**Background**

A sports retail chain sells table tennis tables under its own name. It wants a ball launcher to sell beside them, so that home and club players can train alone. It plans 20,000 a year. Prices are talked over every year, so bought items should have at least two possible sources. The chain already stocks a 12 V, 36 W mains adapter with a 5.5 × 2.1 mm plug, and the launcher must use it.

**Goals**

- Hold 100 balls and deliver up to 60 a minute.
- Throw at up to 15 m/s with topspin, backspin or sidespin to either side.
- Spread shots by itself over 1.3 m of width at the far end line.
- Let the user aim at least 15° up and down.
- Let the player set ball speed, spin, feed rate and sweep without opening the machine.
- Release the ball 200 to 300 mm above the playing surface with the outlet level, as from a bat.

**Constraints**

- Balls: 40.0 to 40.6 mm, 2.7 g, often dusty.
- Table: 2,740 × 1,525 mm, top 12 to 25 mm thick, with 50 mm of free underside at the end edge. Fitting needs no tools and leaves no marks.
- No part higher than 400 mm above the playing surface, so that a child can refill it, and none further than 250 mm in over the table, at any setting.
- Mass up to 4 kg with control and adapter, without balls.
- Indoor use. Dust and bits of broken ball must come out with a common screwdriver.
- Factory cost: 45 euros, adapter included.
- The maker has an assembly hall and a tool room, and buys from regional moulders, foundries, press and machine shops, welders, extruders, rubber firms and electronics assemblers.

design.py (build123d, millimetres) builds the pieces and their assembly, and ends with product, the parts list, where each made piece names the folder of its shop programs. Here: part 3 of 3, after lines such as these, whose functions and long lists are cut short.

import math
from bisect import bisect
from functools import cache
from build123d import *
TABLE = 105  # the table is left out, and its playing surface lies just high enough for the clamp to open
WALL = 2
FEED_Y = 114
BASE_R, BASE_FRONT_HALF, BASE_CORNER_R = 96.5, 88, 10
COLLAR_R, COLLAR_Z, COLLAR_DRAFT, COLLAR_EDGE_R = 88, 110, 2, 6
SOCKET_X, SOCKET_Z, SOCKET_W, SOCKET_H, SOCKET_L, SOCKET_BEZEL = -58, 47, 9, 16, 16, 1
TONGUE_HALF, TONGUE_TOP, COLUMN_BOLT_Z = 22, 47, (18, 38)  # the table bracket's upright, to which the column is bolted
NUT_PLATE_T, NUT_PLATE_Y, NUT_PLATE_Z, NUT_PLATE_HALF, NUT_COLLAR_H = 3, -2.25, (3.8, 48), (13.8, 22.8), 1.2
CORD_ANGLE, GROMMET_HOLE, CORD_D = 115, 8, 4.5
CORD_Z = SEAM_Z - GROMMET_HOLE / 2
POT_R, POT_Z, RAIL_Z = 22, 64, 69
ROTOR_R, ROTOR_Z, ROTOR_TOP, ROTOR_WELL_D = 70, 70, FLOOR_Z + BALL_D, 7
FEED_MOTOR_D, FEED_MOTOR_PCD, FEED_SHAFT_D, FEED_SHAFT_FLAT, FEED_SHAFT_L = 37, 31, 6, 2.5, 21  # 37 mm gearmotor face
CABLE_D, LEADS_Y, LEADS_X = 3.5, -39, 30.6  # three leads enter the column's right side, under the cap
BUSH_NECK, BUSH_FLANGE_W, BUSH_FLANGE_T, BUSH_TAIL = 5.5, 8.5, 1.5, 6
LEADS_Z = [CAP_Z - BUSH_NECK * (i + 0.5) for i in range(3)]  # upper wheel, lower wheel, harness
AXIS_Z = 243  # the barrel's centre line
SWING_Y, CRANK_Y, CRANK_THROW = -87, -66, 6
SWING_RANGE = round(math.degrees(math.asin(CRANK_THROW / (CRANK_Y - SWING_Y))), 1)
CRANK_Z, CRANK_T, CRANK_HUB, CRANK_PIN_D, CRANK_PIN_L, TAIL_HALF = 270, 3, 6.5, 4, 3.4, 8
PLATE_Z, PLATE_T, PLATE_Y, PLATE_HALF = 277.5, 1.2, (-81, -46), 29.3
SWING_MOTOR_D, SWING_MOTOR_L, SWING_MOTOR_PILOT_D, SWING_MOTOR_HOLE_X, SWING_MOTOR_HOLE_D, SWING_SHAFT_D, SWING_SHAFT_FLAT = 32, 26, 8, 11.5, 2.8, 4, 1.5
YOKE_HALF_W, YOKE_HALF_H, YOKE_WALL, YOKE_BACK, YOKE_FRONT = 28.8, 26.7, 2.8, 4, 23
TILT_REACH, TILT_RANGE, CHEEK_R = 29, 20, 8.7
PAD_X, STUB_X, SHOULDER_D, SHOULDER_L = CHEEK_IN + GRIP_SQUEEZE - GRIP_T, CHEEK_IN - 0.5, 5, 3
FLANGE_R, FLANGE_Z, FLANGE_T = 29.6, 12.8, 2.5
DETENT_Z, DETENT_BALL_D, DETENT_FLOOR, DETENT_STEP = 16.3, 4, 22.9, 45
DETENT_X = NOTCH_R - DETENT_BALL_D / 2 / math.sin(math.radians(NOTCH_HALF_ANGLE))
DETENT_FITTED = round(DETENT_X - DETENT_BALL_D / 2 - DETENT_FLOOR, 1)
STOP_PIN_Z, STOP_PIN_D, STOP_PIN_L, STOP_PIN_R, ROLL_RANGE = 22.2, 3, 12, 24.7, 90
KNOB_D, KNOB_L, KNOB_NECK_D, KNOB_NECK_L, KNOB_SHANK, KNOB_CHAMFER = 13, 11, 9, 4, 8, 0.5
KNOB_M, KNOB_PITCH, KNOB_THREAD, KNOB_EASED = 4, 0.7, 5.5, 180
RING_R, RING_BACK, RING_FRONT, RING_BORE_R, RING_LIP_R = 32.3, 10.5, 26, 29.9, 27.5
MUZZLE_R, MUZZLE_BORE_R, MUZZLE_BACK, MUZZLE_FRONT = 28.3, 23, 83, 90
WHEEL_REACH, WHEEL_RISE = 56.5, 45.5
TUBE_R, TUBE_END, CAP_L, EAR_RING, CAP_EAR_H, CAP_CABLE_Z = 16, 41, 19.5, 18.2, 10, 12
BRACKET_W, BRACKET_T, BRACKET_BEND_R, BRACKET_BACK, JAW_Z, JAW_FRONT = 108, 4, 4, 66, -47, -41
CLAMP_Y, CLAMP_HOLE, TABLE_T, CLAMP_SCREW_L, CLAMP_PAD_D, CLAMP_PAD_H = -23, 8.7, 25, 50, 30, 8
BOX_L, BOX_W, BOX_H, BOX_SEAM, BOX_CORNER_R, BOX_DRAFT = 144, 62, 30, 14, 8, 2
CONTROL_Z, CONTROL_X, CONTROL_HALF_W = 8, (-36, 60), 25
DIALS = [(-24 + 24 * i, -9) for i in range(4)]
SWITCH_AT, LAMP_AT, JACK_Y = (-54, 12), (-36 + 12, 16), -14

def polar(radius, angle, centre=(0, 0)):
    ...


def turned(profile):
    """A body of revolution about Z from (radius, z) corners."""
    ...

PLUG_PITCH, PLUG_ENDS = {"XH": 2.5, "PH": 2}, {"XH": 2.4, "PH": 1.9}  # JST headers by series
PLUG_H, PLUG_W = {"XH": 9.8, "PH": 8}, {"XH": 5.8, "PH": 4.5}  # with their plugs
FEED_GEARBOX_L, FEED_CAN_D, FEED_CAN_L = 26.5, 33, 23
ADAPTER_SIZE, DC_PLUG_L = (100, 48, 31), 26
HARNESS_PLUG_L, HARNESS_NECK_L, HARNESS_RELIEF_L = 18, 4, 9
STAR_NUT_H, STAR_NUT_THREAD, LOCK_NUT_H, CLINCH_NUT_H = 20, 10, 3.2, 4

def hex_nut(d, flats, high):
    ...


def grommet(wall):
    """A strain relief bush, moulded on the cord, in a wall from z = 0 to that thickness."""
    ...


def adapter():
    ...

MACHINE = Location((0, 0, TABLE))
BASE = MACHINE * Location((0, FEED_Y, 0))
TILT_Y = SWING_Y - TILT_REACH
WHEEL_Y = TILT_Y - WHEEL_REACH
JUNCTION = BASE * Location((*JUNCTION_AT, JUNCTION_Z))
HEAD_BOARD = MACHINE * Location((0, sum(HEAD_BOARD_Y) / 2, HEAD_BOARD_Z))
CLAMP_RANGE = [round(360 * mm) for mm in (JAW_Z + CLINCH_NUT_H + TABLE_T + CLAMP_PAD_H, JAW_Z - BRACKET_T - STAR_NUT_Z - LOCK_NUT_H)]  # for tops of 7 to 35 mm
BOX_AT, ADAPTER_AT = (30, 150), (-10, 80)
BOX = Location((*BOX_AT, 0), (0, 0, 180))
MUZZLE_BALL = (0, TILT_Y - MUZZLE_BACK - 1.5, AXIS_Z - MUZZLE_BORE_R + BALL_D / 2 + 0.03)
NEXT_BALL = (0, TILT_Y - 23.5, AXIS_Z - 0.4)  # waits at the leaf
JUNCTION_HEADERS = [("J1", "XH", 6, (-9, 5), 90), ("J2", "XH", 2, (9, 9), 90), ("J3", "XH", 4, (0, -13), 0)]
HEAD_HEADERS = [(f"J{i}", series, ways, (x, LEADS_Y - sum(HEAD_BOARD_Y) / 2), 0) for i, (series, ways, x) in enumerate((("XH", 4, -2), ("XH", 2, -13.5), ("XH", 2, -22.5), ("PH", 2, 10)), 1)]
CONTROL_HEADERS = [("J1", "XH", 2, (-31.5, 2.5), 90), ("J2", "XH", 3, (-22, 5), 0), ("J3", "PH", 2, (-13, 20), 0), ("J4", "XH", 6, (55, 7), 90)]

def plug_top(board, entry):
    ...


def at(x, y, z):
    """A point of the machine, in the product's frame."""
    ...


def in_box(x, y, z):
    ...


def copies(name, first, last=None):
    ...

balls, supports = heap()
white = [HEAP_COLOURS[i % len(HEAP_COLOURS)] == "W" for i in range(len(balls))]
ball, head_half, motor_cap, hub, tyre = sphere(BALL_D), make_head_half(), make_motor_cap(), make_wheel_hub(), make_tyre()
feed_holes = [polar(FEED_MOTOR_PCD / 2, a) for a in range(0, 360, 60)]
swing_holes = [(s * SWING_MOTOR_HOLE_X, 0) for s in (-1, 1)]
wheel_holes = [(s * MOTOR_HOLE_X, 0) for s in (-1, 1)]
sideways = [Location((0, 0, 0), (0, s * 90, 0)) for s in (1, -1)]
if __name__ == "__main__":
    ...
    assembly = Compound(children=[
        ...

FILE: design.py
        BOX * Location((-BOX_L / 2, JACK_Y, BOX_SEAM)) * sideways[1] * turned([(0, -13), (3.25, -13), (3.25, -8), (4, -8), (4, 0), (5, 0), (5, 2), (2.75, 2), (2.75, -7), (0, -7)]),  # Supply jack-1
        BOX * Location((WALL + 0.2 - BOX_L / 2, JACK_Y, BOX_SEAM)) * sideways[0] * hex_nut(8, 11, 2),  # Jack nut-1
        BOX * Location((BOX_L / 2, 0, BOX_SEAM)) * sideways[1] * grommet(WALL),  # Box grommet-1
        BOX * Location((-BOX_L / 2 - 2, JACK_Y, BOX_SEAM)) * sideways[1] * turned([(0, -9), (2.75, -9), (2.75, 0), (4.5, 0), (4.5, 16), (2.6, DC_PLUG_L), (0, DC_PLUG_L)]),  # Supply plug-1
        Location((*ADAPTER_AT, 0)) * adapter(),  # Adapter-1

        MACHINE * Location(MUZZLE_BALL) * ball,  # Orange ball-1
        MACHINE * Location(NEXT_BALL) * ball,  # Orange ball-2
        *[BASE * Location((x, y, z + COLLAR_Z)) * ball for (x, y, z), pale in zip(balls, white) if not pale],  # Orange ball
        *[BASE * Location((x, y, z + COLLAR_Z)) * ball for (x, y, z), pale in zip(balls, white) if pale],  # White ball
    ])

    ball_names = [f"White ball-{sum(white[:i + 1])}" if pale else f"Orange ball-{i + 3 - sum(white[:i])}" for i, pale in enumerate(white)]
    UP, DOWN, RIGHT, LEFT, AHEAD, BEHIND = [0, 0, 1], [0, 0, -1], [1, 0, 0], [-1, 0, 0], [0, -1, 0], [0, 1, 0]
    BLACK, SMOKED = "#141416 plastic", "#1f1c1b plastic"

    def made(material, finish, name, **more):
        return {name: {"folder": name.lower().replace(" ", "_"), "material": material, "finish": finish, **more}}

    def unit(name, grams, finish="steel", material="steel", **more):
        return {"bought": name, "finish": finish, "material": material, "grams": grams, **more}

    def tapped(holes, d, pitch):
        return [{"male": False, "d": d, "pitch": pitch, "from": [*p, 0], "to": [*p, -5]} for p in holes]

    def put(names, way=None, travel=30):
        return {"put": [names] if isinstance(names, str) else names, **({"from": way, "travel": travel} if way else {})}

    def hinge(name, on, moves, point, axis, **more):
        return {"name": name, "type": "hinge", "on": on, "moves": moves, "at": point, "axis": axis, **more}

    def cable(d, *stations):
        return {"d": d, "finish": "black rubber", "through": [list(s) for s in stations]}

    def wire(colour, *stations, on="frame"):
        return {"d": 1.2, "finish": f"{colour} plastic", "through": [[on, *s] for s in stations]}

    def shifted(point, dx, dy):
        return [point[0] + dx, point[1] + dy, point[2]]

    def lead_in(i, header):
        """Stations of a lead from its plug on the head board, over an arch under the cap, and out through its bush."""
        top = head_tops[header]
        arch = at(top[0] + 3 * CABLE_D + 1, LEADS_Y, LEADS_Z[0] + 0.5 + 4 * (2 - i))
        return [("frame", top, UP), ("frame", arch, RIGHT), *[("frame", at(LEADS_X + x, LEADS_Y, LEADS_Z[i]), RIGHT) for x in (-WALL - BUSH_FLANGE_T, BUSH_FLANGE_T + BUSH_TAIL)]]

    def by_cord(radius, z, turn=0):
        x, y = polar(radius, CORD_ANGLE + turn)
        return at(x, y + FEED_Y, z)

    def running(seconds):
        return {joint: round(rate * seconds) for joint, rate in (("feeder", 100), ("swing crank", 125), ("upper wheel", 1800), ("lower wheel", 1000))}

    def head_side(i, outward, inward):
        """One head half with its motor, wheel and cap."""
        return {"group": f"side {i}", "steps": [
            put(f"Head half-{i}"), put([f"Wheel motor-{i}", f"Wheel motor shaft-{i}"], outward, 50), put(copies("Motor screw", 2 * i + 1, 2 * i + 2), inward),
            {"group": f"wheel {i}", "steps": [put(f"Wheel hub-{i}"), {"put": [f"Tyre-{i}"], "in_place": "poured"}]},  # the tyre is transfer-moulded on its hub
            put(f"@wheel {i}", inward), {"put": [f"Cable tie-{i}"], "in_place": "tied"}, put(f"Motor cap-{i}", outward), put(copies("Head screw", 2 * i + 3, 2 * i + 4), outward)]}

    FEED_UNIT = "DC gear motor 37 mm 12 V 4 W, 270:1, 18 rpm, 0.8 N m at 0.35 A, 6 mm flatted centre shaft tapped M3"
    SWING_UNIT = "DC gear motor 32 mm 12 V 1.2 W, 200:1, 30 rpm, 0.15 N m, 0.4 N m stalled, 4 mm flatted shaft"
    WHEEL_UNIT = "brushed DC motor RS-385 12 V 14 W, 9000 rpm unloaded, 12 mN m at 1.1 A, knurled shaft, 100 nF across the brushes"
    POT_UNIT = "rotary potentiometer 9 mm 10k linear, 300 degrees"
    junction_tops = [plug_top(JUNCTION, entry) for entry in JUNCTION_HEADERS]
    head_tops = [plug_top(HEAD_BOARD, entry) for entry in HEAD_HEADERS]
    control_tops = [plug_top(BOX * Location((0, 0, CONTROL_Z)), entry) for entry in CONTROL_HEADERS]
    into_base, cable_x = [*polar(-1, CORD_ANGLE), 0], TUBE_END + CAP_CABLE_Z
    feed_terminal = POT_Z - WALL - FEED_GEARBOX_L - FEED_CAN_L - 2

    # Screws that turn or shake come precoated with a dry thread locker, of a grade that is safe on the ABS that they clamp
    locked = [("Tilt screw-1", "Tilt insert-2"), ("Rotor screw-1", "Feed motor shaft-1"), *zip(copies("Feed motor screw", 3), ["Feed motor-1"] * 3), *zip(copies("Column bolt", 2), ["Nut plate-1"] * 2),
              *zip(copies("Motor screw", 6), ["Swing motor-1"] * 2 + ["Wheel motor-1"] * 2 + ["Wheel motor-2"] * 2)]

    product = {
        "name": "HP-07 table tennis robot",
        "yearly": 20000,
        "pieces": {
            **{k: v for name in ("Base tub", "Base lid", "Feeder pan", "Feeder hood", "Service door", "Head half", "Motor cap", "Box bottom", "Box top", "Dial") for k, v in made("ABS", BLACK, name).items()},
            **{k: v for name in ("Lower column right", "Lower column left", "Upper column right", "Upper column left", "Column cap") for k, v in made("ABS", SMOKED, name).items()},
            **made("PC", "#4a403a smoked clear", "Bowl"),
            **made("acetal (POM)", "white plastic", "Feed rotor"),
            **made("zinc", "zinc", "Crank"),
            **made("acetal (POM)", BLACK, "Roll sleeve"),
            **made("PA6-GF30", BLACK, "Yoke"),
            **made("PA6", "#d8d8d0 plastic", "Wheel hub"),
            **made("silicone", "#3a3a3c rubber", "Tyre"),
            **made("rubber NR", "black rubber", "Sole"),
            **made("PET", "#b9bcc6 plastic", "Label"),
            **made("PC", "#26282e plastic", "Spin ring"),
            **made("mild steel S235", "black paint", "Table bracket"),
            **made("galvanised steel DX51D", "zinc steel", "Motor plate"),
            **made("steel DC01", "zinc steel", "Nut plate", threads=[{"male": False, "d": 4, "pitch": 0.7, "from": [0, z, 0], "to": [0, z, NUT_PLATE_T + NUT_COLLAR_H]} for z in COLUMN_BOLT_Z]),
            **made("stainless spring steel 301", "stainless steel", "Ball leaf", flexible=True),
            **made("stainless steel 304", "stainless steel", "Stirrer", flexible=True),
            **made("spring steel", "steel", "Detent spring"),

            **made("brass C360", "brass", "Thumb screw", threads=[{"male": True, "d": KNOB_M, "pitch": KNOB_PITCH, "from": [0, 0, KNOB_THREAD - KNOB_SHANK], "to": [0, 0, -KNOB_SHANK]}]),
            **made("FR4", "green plastic", "Control board"),
            **made("FR4", "green plastic", "Junction board"),
            **made("FR4", "green plastic", "Head board"),
            "Feed motor": unit(FEED_UNIT, 190, threads=tapped(feed_holes, 3, 0.5)),
            "Feed motor shaft": unit(FEED_UNIT, 5.5, threads=[{"male": False, "d": 3, "pitch": 0.5, "from": [0, 0, FEED_SHAFT_L], "to": [0, 0, FEED_SHAFT_L - 8]}]),
            "Swing motor": unit(SWING_UNIT, 58, threads=tapped(swing_holes, 2.5, 0.45)),
            "Swing motor shaft": unit(SWING_UNIT, 1.4),
            "Wheel motor": unit(WHEEL_UNIT, 70, threads=tapped(wheel_holes, 2.5, 0.45)),
            "Wheel motor shaft": unit(WHEEL_UNIT, 0.7),
            "Potentiometer": unit(POT_UNIT, 2, "blue plastic", "PBT-GF30"),
            "Potentiometer shaft": unit(POT_UNIT, 1, "black plastic", "acetal (POM)"),
            "Two-way header": unit("JST XH connector 2-way 3 A, header with keyed plug", 0.4, "white plastic", "PA6"),
            "Small two-way header": unit("JST PH connector 2-way 2 A, header with keyed plug", 0.2, "white plastic", "PA6"),
            "Three-way header": unit("JST XH connector 3-way 3 A, header with keyed plug", 0.55, "white plastic", "PA6"),
            "Four-way header": unit("JST XH connector 4-way 3 A, header with keyed plug", 0.7, "white plastic", "PA6"),
            "Six-way header": unit("JST XH connector 6-way 3 A, header with keyed plug", 1, "white plastic", "PA6"),
            "Harness socket": unit("panel socket 4-pole 3 A, keyed", 3, "black plastic", "PA6"),
            "Harness plug": unit("moulded plug 4-pole 3 A, keyed", 6, "#1c1c1e plastic", "PVC"),
            "Base grommet": unit("strain relief grommet moulded on the 4.5 mm cord, 3 mm wall", 0.6, "black rubber", "rubber"),
            "Box grommet": unit("strain relief grommet moulded on the 4.5 mm cord, 2 mm wall", 0.6, "black rubber", "rubber"),
            "Clamp screw": unit("levelling foot M6x50, rigid, 30 mm nylon base", 16, threads=[{"male": True, "d": 6, "pitch": 1, "from": [0, 0, -CLAMP_PAD_H - CLAMP_SCREW_L], "to": [0, 0, -CLAMP_PAD_H]}]),
            "Star nut": unit("star nut DIN 6336 K 32 M6", 14, "black plastic", "PA6", threads=[{"male": False, "d": 6, "pitch": 1, "from": [0, 0, 0], "to": [0, 0, -STAR_NUT_THREAD - 2]}]),
            "Swing pin": unit("grooved pin ISO 8745 4x8", 0.8),
            "Cable tie": unit("cable tie 2.5 mm", 0.1, "black plastic", "PA6"),
            "Lead bush": unit("strain relief bush moulded on a 3.5 mm lead, square neck, 2 mm wall", 0.3, "black rubber", "PVC"),
            "Friction washer": unit("rubber washer 8 x 16 x 1.5, EPDM 70 Shore A", 0.3, "black rubber", "rubber EPDM"),
            "Adapter": unit("mains adapter 100-240 V to 12 V 3 A 36 W, double insulated, with fuse and overload cut-off, IEC C8 inlet", 210, "black plastic", "PC"),
            "Supply plug": unit("DC barrel plug 5.5 x 2.1", 5, "black plastic", "PVC"),
            "Roll stop pin": unit("headed pin ISO 2341 A 3x12", 0.8),
            "Jack nut": unit("panel nut M8x1", 1, threads=[{"male": False, "d": 8, "pitch": 1, "from": [0, 0, 0], "to": [0, 0, 2]}]),
            "Orange ball": unit("table tennis ball 40 mm", 2.7, "#ff9a2e plastic", "ABS", prop=True),
            "White ball": unit("table tennis ball 40 mm white", 2.7, "#f4f2ee plastic", "ABS", prop=True),
            "Tilt screw": unit("pan head shoulder screw 5 x 3, M4x4", 1.8, threads=[{"male": True, "d": 4, "pitch": 0.7, "from": [0, 0, -SHOULDER_L], "to": [0, 0, -SHOULDER_L - 4]}]),
            "Tilt washer": {"bought": "ISO7089 M4", "finish": "blackened steel"},
            **{name: {"bought": size} for name, size in {
                "Feed motor screw": "ISO7045 M3x6", "Rotor screw": "ISO7045 M3x8", "Door screw": "ISO7045 M3x8", "Motor screw": "ISO7045 M2.5x5", "Column bolt": "ISO7045 M4x12",
                "Short screw": "TAPPING 2.9x9.5", "Case screw": "TAPPING 2.9x16", "Foot screw": "TAPPING 2.9x22", "Column screw": "TAPPING 2.9x32", "Bracket screw": "TAPPING 4.2x19",
                "Small screw": "TAPPING 2.2x6.5", "Head screw": "TAPPING 2.2x16", "Lock nut": "ISO4035 M6", "Door nut": "ISO4032 M3", "Clamp nut": "CLINCH M6",
                "Tilt insert": "INSERT M4x4", "Detent ball": "BALL 4",
                "Power switch": "SWITCH rocker", "Power lamp": "LED 3", "Supply jack": "JACK 5.5x2.1"}.items()},
        },
        "bodies": {
            "frame": [],
            "feed rotor": ["Feed rotor-1", "Feed motor shaft-1", "Rotor screw-1", *copies("Stirrer", 2)],
            "crank": ["Crank-1", "Swing motor shaft-1"],
            "yoke": ["Yoke-1", *copies("Swing pin", 2)],
            "sleeve": ["Roll sleeve-1", *copies("Tilt insert", 2), "Friction washer-1", "Tilt screw-1", "Ball leaf-1", "Small screw-3", "Detent spring-1"],
            "thumb screw": ["Thumb screw-1", "Tilt washer-1"],
            "detent": ["Detent ball-1"],
            "head": [*copies("Head half", 2), *copies("Head screw", 8), "Roll stop pin-1", *copies("Wheel motor", 2), *copies("Motor screw", 3, 6), *copies("Motor cap", 2), *copies("Cable tie", 2), "Spin ring-1"],
            "upper wheel": ["Wheel hub-1", "Tyre-1", "Wheel motor shaft-1"],
            "lower wheel": ["Wheel hub-2", "Tyre-2", "Wheel motor shaft-2"],
            "thrown ball": ["Orange ball-1"],
            "next ball": ["Orange ball-2"],
            "clamp screw": ["Clamp screw-1", "Lock nut-1", "Star nut-1"],
            **{f"dial {i}": [f"Dial-{i}", f"Potentiometer shaft-{i}"] for i in range(1, 5)},
        },
        "joins": [
            ["Bowl-1", "Base lid-1", "rests"], ["Crank-1", "Swing motor shaft-1", "glue"], ["Power lamp-1", "Box top-1", "glue"],
            ["Clamp nut-1", "Table bracket-1", "press"],  # clinched: the sheet flows into its knurl and groove, and the clamp's load seats its shoulder
            ["Power switch-1", "Box top-1", "press"],  # it snaps in by spring wings of its own
            ["Harness plug-1", "Harness socket-1", "press"], ["Supply plug-1", "Supply jack-1", "press"],  # plugs, held by their contacts and pulled by hand
            ["Spin ring-1", "Head half-1", "glue"],  # on one half only, so that the other comes off to change a wheel
            *[[sticker, f"Lower column {side}-1", "glue"] for sticker in ("Label-1", "Sole-1") for side in ("right", "left")],
            *[[screw, thread, "glue"] for screw, thread in locked],
            *[join for i in (1, 2) for join in (
                [f"Stirrer-{i}", "Feed rotor-1", "clamp"],  # its last coils open over the peg and grip it
                [f"Tilt insert-{i}", "Roll sleeve-1", "press"],  # pressed in hot: the plastic flows round its knurl
                [f"Swing pin-{i}", "Yoke-1", "press"], [f"Wheel hub-{i}", f"Wheel motor shaft-{i}", "press"], [f"Tyre-{i}", f"Wheel hub-{i}", "overmould"])],
            *[[name, "Junction board-1", "solder"] for name in ("Six-way header-1", "Two-way header-1", "Four-way header-1")],
            *[[name, "Head board-1", "solder"] for name in ("Four-way header-2", *copies("Two-way header", 2, 3), "Small two-way header-1")],
            *[[name, "Control board-1", "solder"] for name in ("Six-way header-2", "Two-way header-4", "Three-way header-1", "Small two-way header-2", *copies("Potentiometer", 4))],
            *[[name, under if isinstance(under, str) else ball_names[under], "rests"] for name, lies_on in zip(ball_names, supports) for under in lies_on],  # each ball's chief bearers only
        ],
        "joints": [
            hinge("feeder", "frame", "feed rotor", at(0, FEED_Y, ROTOR_Z), UP),
            hinge("swing crank", "frame", "crank", at(0, CRANK_Y, CRANK_Z), UP),
            hinge("swing", "frame", "yoke", at(0, SWING_Y, AXIS_Z), UP, range=[-SWING_RANGE, SWING_RANGE]),
            # A light pinch of 0.15 N m on the thumb screw squeezes the rubber washer with 190 N; at 6.2 mm and a friction of 0.7 that holds 0.8 N m
            hinge("tilt", "yoke", "sleeve", at(0, TILT_Y, AXIS_Z), LEFT, range=[-TILT_RANGE, TILT_RANGE], after={"tilt lock": KNOB_EASED}, holds_by=["Friction washer-1", "Yoke-1"]),
            {"name": "tilt lock", "type": "screw", "on": "sleeve", "moves": "thumb screw", "at": at(STUB_X, TILT_Y, AXIS_Z), "axis": RIGHT, "pitch": KNOB_PITCH, "range": [0, round(360 * KNOB_THREAD / KNOB_PITCH)], "comes_out": True},
            hinge("roll", "sleeve", "head", at(0, TILT_Y - FLANGE_Z, AXIS_Z), BEHIND, range=[-ROLL_RANGE, ROLL_RANGE], holds_by=["Detent ball-1", "Head half-1"]),
            {"name": "detent", "type": "slide", "on": "sleeve", "moves": "detent", "at": at(DETENT_X, TILT_Y - DETENT_Z, AXIS_Z), "axis": RIGHT, "range": [round(RING_BORE_R - DETENT_BALL_D / 2 - DETENT_X - 0.05, 1), 0]},
            hinge("upper wheel", "head", "upper wheel", at(0, WHEEL_Y, AXIS_Z + WHEEL_RISE), LEFT),
            hinge("lower wheel", "head", "lower wheel", at(0, WHEEL_Y, AXIS_Z - WHEEL_RISE), RIGHT),
            {"name": "shot", "type": "slide", "on": "head", "moves": "thrown ball", "at": at(*MUZZLE_BALL), "axis": AHEAD, "range": [0, 300], "comes_out": True, "holds_by": "load"},
            {"name": "next shot", "type": "slide", "on": "sleeve", "moves": "next ball", "at": at(*NEXT_BALL), "axis": AHEAD, "range": [0, 250], "after": {"shot": 300}, "comes_out": True, "holds_by": "load"},
            {"name": "clamp", "type": "screw", "on": "frame", "moves": "clamp screw", "at": at(0, CLAMP_Y, JAW_Z), "axis": UP, "pitch": 1, "range": CLAMP_RANGE},
            *[hinge(f"dial {i + 1}", "frame", f"dial {i + 1}", in_box(*p, BOX_H), UP, range=[-150, 150], holds_by=[f"Potentiometer-{i + 1}", f"Potentiometer shaft-{i + 1}"]) for i, p in enumerate(DIALS)],
        ],
        "stops": [
            *[{"joint": "tilt", "at": s * TILT_RANGE, "between": ["Roll sleeve-1", "Yoke-1"]} for s in (-1, 1)],
            *[{"joint": "roll", "at": s * ROLL_RANGE, "between": ["Roll stop pin-1", "Roll sleeve-1"]} for s in (-1, 1)],
            {"joint": "clamp", "at": CLAMP_RANGE[0], "between": ["Clamp screw-1", "Clamp nut-1"]},
            {"joint": "clamp", "at": CLAMP_RANGE[1], "between": ["Lock nut-1", "Table bracket-1"]},
        ],
        "loops": [{"between": ["yoke", "crank"], "type": "slot", "at": at(0, CRANK_Y + CRANK_THROW, AXIS_Z + YOKE_HALF_H - 1), "axis": UP, "along": BEHIND}],
        "bends": [["Ball leaf-1", "Orange ball-2"]],
        "followers": [{"joint": "detent", "between": ["Detent ball-1", "Head half-1"], "toward": 1}],
        "springs": [{"copy": "Detent spring-1", "from": ["sleeve", at(DETENT_FLOOR, TILT_Y - DETENT_Z, AXIS_Z)], "to": ["detent", at(DETENT_FLOOR + DETENT_FITTED, TILT_Y - DETENT_Z, AXIS_Z)]}],
        # Four pockets at 18 rpm feed up to 72 balls a minute; the crank swings the head 16.6 degrees each way, 30 times a minute; 53 mm wheels at 9000 rpm run at 25 m/s, and throw the ball at about 18.
        # A wheel's peak is its motor's torque at 2.6 A, which the controller allows to one wheel at a time and for a moment; in play each wheel stays within its rated torque.
        "drives": [
            {"joint": "feeder", "by": ["Feed motor-1", "Feed motor shaft-1"], "rated": 0.6, "peak": 0.8, "speed": 108},
            {"joint": "swing crank", "by": ["Swing motor-1", "Swing motor shaft-1"], "rated": 0.15, "peak": 0.4, "speed": 180},
            {"joint": "upper wheel", "by": ["Wheel motor-1", "Wheel motor shaft-1"], "rated": 0.012, "peak": 0.03, "speed": 54000},
            {"joint": "lower wheel", "by": ["Wheel motor-2", "Wheel motor shaft-2"], "rated": 0.012, "peak": 0.03, "speed": 54000},
        ],
        "tools": [{"on": "Spin ring-1", "at": at(0, TILT_Y - MUZZLE_FRONT, AXIS_Z), "payload_kg": 0.0027}],
        # Supply: the adapter gives 12 V, 3 A to the jack of the knob box; the power switch and a 3 A resettable fuse lie in the plus line, so the switch cuts all four motors.
        # A regulator on the control board makes 5 V, 20 mA for the microcontroller, which reads the four dials and, by a shunt in each channel, the current of each motor.
        # It ramps the wheels up over two seconds, keeps the harness's three motors together under the 3 A of its plugs and cores, and stops a motor that stays over its rating for a second.
        # The microcontroller's program is not part of this design
        # The six-core cord (plus, three switched returns and the feed motor's pair) runs to the junction board in the base.
        # Feed motor: dial 3, H-bridge U3, lead from the junction board. The bridge limits it to 0.35 A and backs the rotor out of a jam, with a 0.5 A resettable fuse behind.
        # The four-core harness runs from the base's socket round the column's back to the head board, which shares it out; all four plugs there are reached with the cap off.
        # Upper wheel motor, 1.1 A: dial 1, Q3. Lower wheel motor, 1.1 A: dial 2, Q2. Each has a 12 A low-side MOSFET with a flyback diode, a 1.25 A resettable fuse, and a lead that hangs in a loop as slack.
        # Swing motor, 0.1 A: dial 4, Q1, lead in the cap, on a 2 A plug of its own kind. The machine has no encoders or brakes, and no sensors but the shunts.
        "cables": [
            cable(3, ("frame", [ADAPTER_AT[0] + ADAPTER_SIZE[0] / 2, ADAPTER_AT[1], 14], RIGHT), ("frame", [130, 95, 4], [1, 0.5, 0]), ("frame", [160, 140, 8], BEHIND), ("frame", in_box(-BOX_L / 2 - 2 - DC_PLUG_L, JACK_Y, BOX_SEAM), LEFT)),
            *[lead for s, core in ((-1, "red"), (1, "black")) for lead in (
                wire(core, (in_box(13 - BOX_L / 2, JACK_Y - 1.25 * s, BOX_SEAM), LEFT), (in_box(-44, -9 - 1.25 * s, 22), [-1, -0.4, 1]), (shifted(control_tops[0], 0, 1.25 * s), DOWN)),
                wire("red", (in_box(SWITCH_AT[0] + 3.9, SWITCH_AT[1] + 1.25 * s, 15), LEFT), (in_box(-41, 9 + 1.25 * s, 22), [-0.6, 0, 1]), (in_box(-30, 7 + 1.25 * s, 25), LEFT), (shifted(control_tops[1], -s * PLUG_PITCH["XH"], 0), DOWN)),
                wire(core, (in_box(LAMP_AT[0] + 1.25 * s, LAMP_AT[1], BOX_H - WALL - 4.5), BEHIND), (in_box(-18 + 1.25 * s, 13 + s, 23.5), LEFT), (shifted(control_tops[2], -s * PLUG_PITCH["PH"] / 2, 0), DOWN)),
                wire(core, (shifted(junction_tops[1], 0, 1.25 * s), UP), (at(-27, FEED_Y - 6 + 3 * s, 16), DOWN), (at(-14, FEED_Y + 6 * s, 7), RIGHT), (at(10 * s, FEED_Y + 1.4 * s, feed_terminal), [0, -s, 0.5])),
                wire(core, (shifted(head_tops[3], s * PLUG_PITCH["PH"] / 2, 0), UP), (at(9 + 1.25 * s, -43.2, 280), [-0.1, -0.3, 1]), (at(4 + 4 * s, -46.5, 298), [0.2 * s - 0.2, -0.2, 1]), (at(10 * s, CRANK_Y + 1.4, PLATE_Z + PLATE_T + SWING_MOTOR_L + 2), AHEAD)))],
            cable(CORD_D, ("frame", in_box(CONTROL_HEADERS[3][3][0] + PLUG_W["XH"] / 2, 2, 15), LEFT), ("frame", in_box(BOX_L / 2 - 6, 0, BOX_SEAM), LEFT), ("frame", in_box(BOX_L / 2 + 6, 0, BOX_SEAM), LEFT),
                  ("frame", [-72, 186, 12], BEHIND), ("frame", by_cord(BASE_R + 24, -55, 4), [0.1, 0, 1]), ("frame", by_cord(BASE_R + 21, 30), UP), ("frame", by_cord(BASE_R + 5, CORD_Z), into_base), ("frame", by_cord(BASE_R - 5, CORD_Z), into_base),
                  ("frame", by_cord(BASE_R - 26, 40, 6), [0, -1, -0.3]), ("frame", shifted([*junction_tops[0][:2], TABLE + 38], 0, 16), AHEAD), ("frame", junction_tops[0], DOWN)),
            cable(3, ("frame", junction_tops[2], UP), ("frame", at(-54, 55, 43), AHEAD), ("frame", at(SOCKET_X, SOCKET_L, SOCKET_Z - 1), AHEAD)),
            cable(CABLE_D, *lead_in(2, 0), ("frame", at(49, -37, 258), DOWN), ("frame", at(38, -25, 200), [-0.2, 0.15, -1]), ("frame", at(8, -12, 142), [-1, 0.1, -0.2]), ("frame", at(-35, 4, 151), [-1, 0.8, 0.4]),
                  ("frame", at(-56, 14, 157), [-0.6, -1, -0.1]), ("frame", at(-56, -24, 147), [0, -1, -0.35]), ("frame", at(-56, -68, 104), DOWN), ("frame", at(-57, -56, 66), [0, 0.55, -1]),
                  ("frame", at(SOCKET_X, -SOCKET_BEZEL - HARNESS_PLUG_L - HARNESS_NECK_L - HARNESS_RELIEF_L, SOCKET_Z), BEHIND)),
            cable(CABLE_D, *lead_in(1, 1), ("frame", at(53.5, -36, 260), DOWN), ("frame", at(42.5, -24, 198), [-0.2, 0.15, -1]), ("frame", at(26, -16, 134), [-0.7, 0, -1]), ("frame", at(4, -18, 123), LEFT), ("frame", at(-19, -18, 123), LEFT),
                  ("frame", at(-33, -32, 124), [-0.3, -1, -0.2]), ("frame", at(-38, -75, 115), AHEAD), ("frame", at(-36, -112, 124), [0, -1, 0.4]), ("frame", at(-41, -158, 150), [-0.35, -1, 0.9]),
                  ("head", at(-cable_x, WHEEL_Y, AXIS_Z - WHEEL_RISE - 22), UP), ("head", at(-cable_x, WHEEL_Y, AXIS_Z - WHEEL_RISE - 9), UP)),
            cable(CABLE_D, *lead_in(0, 2), ("frame", at(57, -43, 278), [1, -0.2, -0.4]), ("frame", at(94, -72, 212), [0, -0.45, -1]),
                  ("frame", at(62, -138, 173), [-0.6, -1, 0]), ("frame", at(42, -172, 226), UP), ("head", at(cable_x, WHEEL_Y, AXIS_Z + WHEEL_RISE - 22), UP), ("head", at(cable_x, WHEEL_Y, AXIS_Z + WHEEL_RISE - 9), UP)),
            *[wire(core, (at(side * cable_x, WHEEL_Y + 0.7 * s, AXIS_Z + side * WHEEL_RISE - 9), UP), (at(side * (cable_x - 1.5), WHEEL_Y + 9.8 * s, AXIS_Z + side * WHEEL_RISE - 1), [0, s, 0.5]), on="head")
              for side in (1, -1) for s, core in ((-1, "red"), (1, "black"))],
        ],
        "order": [
            put("Base tub-1"),
            {"group": "junction", "steps": [put("Junction board-1"), put(["Six-way header-1", "Two-way header-1", "Four-way header-1"], UP)]},
            put("@junction", UP, 60), put(copies("Short screw", 3, 4), UP, 60), put(["Harness socket-1", "Base grommet-1"], UP),
            {"group": "feeder", "steps": [
                put("Feeder pan-1"), put(["Feed motor-1", "Feed motor shaft-1"], DOWN, 40), put(copies("Feed motor screw", 3), UP, 40), put("Feed rotor-1", UP, 40), put("Rotor screw-1", UP),
                put("Feeder hood-1", UP), put(copies("Short screw", 2), UP), put(copies("Stirrer", 2), UP)]},
            put("@feeder", UP, 60), put("Base lid-1", UP, 180), put(copies("Case screw", 4), DOWN, 70),
            {"group": "lower column", "steps": [
                put("Lower column left-1"), put(["Nut plate-1", "Door nut-1"], RIGHT, 50), put("Lower column right-1", RIGHT, 40), put([*copies("Column screw", 2), *copies("Foot screw", 2)], LEFT, 40),
                put("Service door-1", AHEAD), put("Door screw-1", AHEAD), put("Sole-1", DOWN), put("Label-1", AHEAD)]},
            {"group": "head board", "steps": [put("Head board-1"), put(["Four-way header-2", *copies("Two-way header", 2, 3), "Small two-way header-1"], UP)]},
            {"group": "swing drive", "steps": [put("Motor plate-1"), put(["Swing motor-1", "Swing motor shaft-1"], UP, 45), put(copies("Motor screw", 2), DOWN), put("Crank-1", DOWN)]},
            {"group": "yoke", "steps": [put("Yoke-1"), put("Swing pin-1", UP), put("Swing pin-2", DOWN), put("@swing drive", UP)]},
            # The column is built lying on its right side, so that all that goes into it stays there by its weight
            {"group": "column", "steps": [
                put("Upper column right-1"), put("@lower column", LEFT, 70), put("@head board", LEFT, 70), put("@yoke", LEFT, 70), put("Upper column left-1", LEFT, 50), put(copies("Column screw", 3, 5), LEFT, 50)]},
            {"group": "stand", "steps": [
                put("Table bracket-1"), put("Clamp nut-1", UP), put("Clamp screw-1", UP, 60), put("Lock nut-1", DOWN), put("Star nut-1", DOWN), put("@column", AHEAD, 60), put(copies("Column bolt", 2), BEHIND)]},
            put("@stand", AHEAD, 80), put(copies("Bracket screw", 4), DOWN),
            head_side(1, RIGHT, LEFT), head_side(2, LEFT, RIGHT),
            {"group": "sleeve", "steps": [
                put("Roll sleeve-1"), put("Tilt insert-1", RIGHT), put("Tilt insert-2", LEFT), put("Ball leaf-1", AHEAD), put("Small screw-3", AHEAD), put("Friction washer-1", RIGHT)]},
            # The head is built lying on its left side, so that the detent's pocket faces up
            {"group": "head", "steps": [
                put("@side 2"), put("@sleeve", RIGHT, 40), put("Roll stop pin-1", RIGHT, 40), put("Detent spring-1", RIGHT), put("Detent ball-1", RIGHT), put("@side 1", RIGHT, 40),
                put(copies("Head screw", 2), RIGHT), put(copies("Head screw", 3, 4), LEFT), put("Spin ring-1", AHEAD),
                put("Orange ball-2", BEHIND, 70)]},
            put("@head", AHEAD), put("Tilt screw-1", LEFT),
            {"group": "tilt lock", "steps": [put("Thumb screw-1"), put("Tilt washer-1", LEFT)]}, put("@tilt lock", RIGHT),
            # The three finished leads are plugged in from above, and the cap shuts their bushes in
            *[put(name, UP) for name in reversed(copies("Lead bush", 3))], put("Column cap-1", UP, 35), put("Small screw-1", RIGHT), put("Small screw-2", LEFT),
            put("Harness plug-1", AHEAD), put("Bowl-1", UP, 220),
            {"group": "control board", "steps": [
                put("Control board-1"), put(["Six-way header-2", "Two-way header-4", "Three-way header-1", "Small two-way header-2"], UP), *[put([f"Potentiometer-{i}", f"Potentiometer shaft-{i}"], UP) for i in range(1, 5)], put(copies("Dial", 4), UP)]},
            {"group": "box top", "steps": [put("Box top-1"), put("Power switch-1", UP), put("Power lamp-1", DOWN)]},
            {"group": "jack", "steps": [put("Supply jack-1"), put("Jack nut-1", LEFT)]},
            {"group": "knob box", "steps": [
                put("Box bottom-1"), put("@control board", UP), put("@jack", UP), put("Box grommet-1", UP), put("@box top", UP, 40), put(copies("Case screw", 5, 8), DOWN), put("Supply plug-1", RIGHT)]},
            put("@knob box", BEHIND, 150), put("Adapter-1", RIGHT, 200),
            *[put(name, UP, 300) for name in ball_names], put("Orange ball-1", AHEAD, 40),
        ],
        "show": [
            {"move": {"tilt lock": KNOB_EASED}, "seconds": 0.2},
            {"move": {"tilt": -12, "roll": -90}, "seconds": 0.8},
            {"move": {"tilt": 10, "roll": 45}, "seconds": 1},
            {"move": {"tilt lock": 0, "dial 1": -100, "dial 2": -60, "dial 3": -80, "dial 4": -80}, "seconds": 0.4},
            {"move": running(2.4), "seconds": 2.4, "steady": True},
            {"move": {**running(2.7), "shot": 300}, "seconds": 0.3, "steady": True},
            {"move": {**running(3.3), "next shot": 14}, "seconds": 0.6, "steady": True},
            {"move": {**running(3.6), "next shot": 250}, "seconds": 0.3, "steady": True},
        ],
        "stands": False,
        "mounted": ["Sole-1", "Clamp screw-1"],  # the table's edge is clamped between the sole and the screw's foot
        "carries": [{"on": ["Bowl-1"], "newtons": 5}],
        "spec": {"grams": 3200, "volts": 12, "watts": 36, "work": [{"drive": "swing crank", "by": "motor", "out": "swing", "travel": round(2 * SWING_RANGE), "newtons": 100, "rated": 150}]},
    }
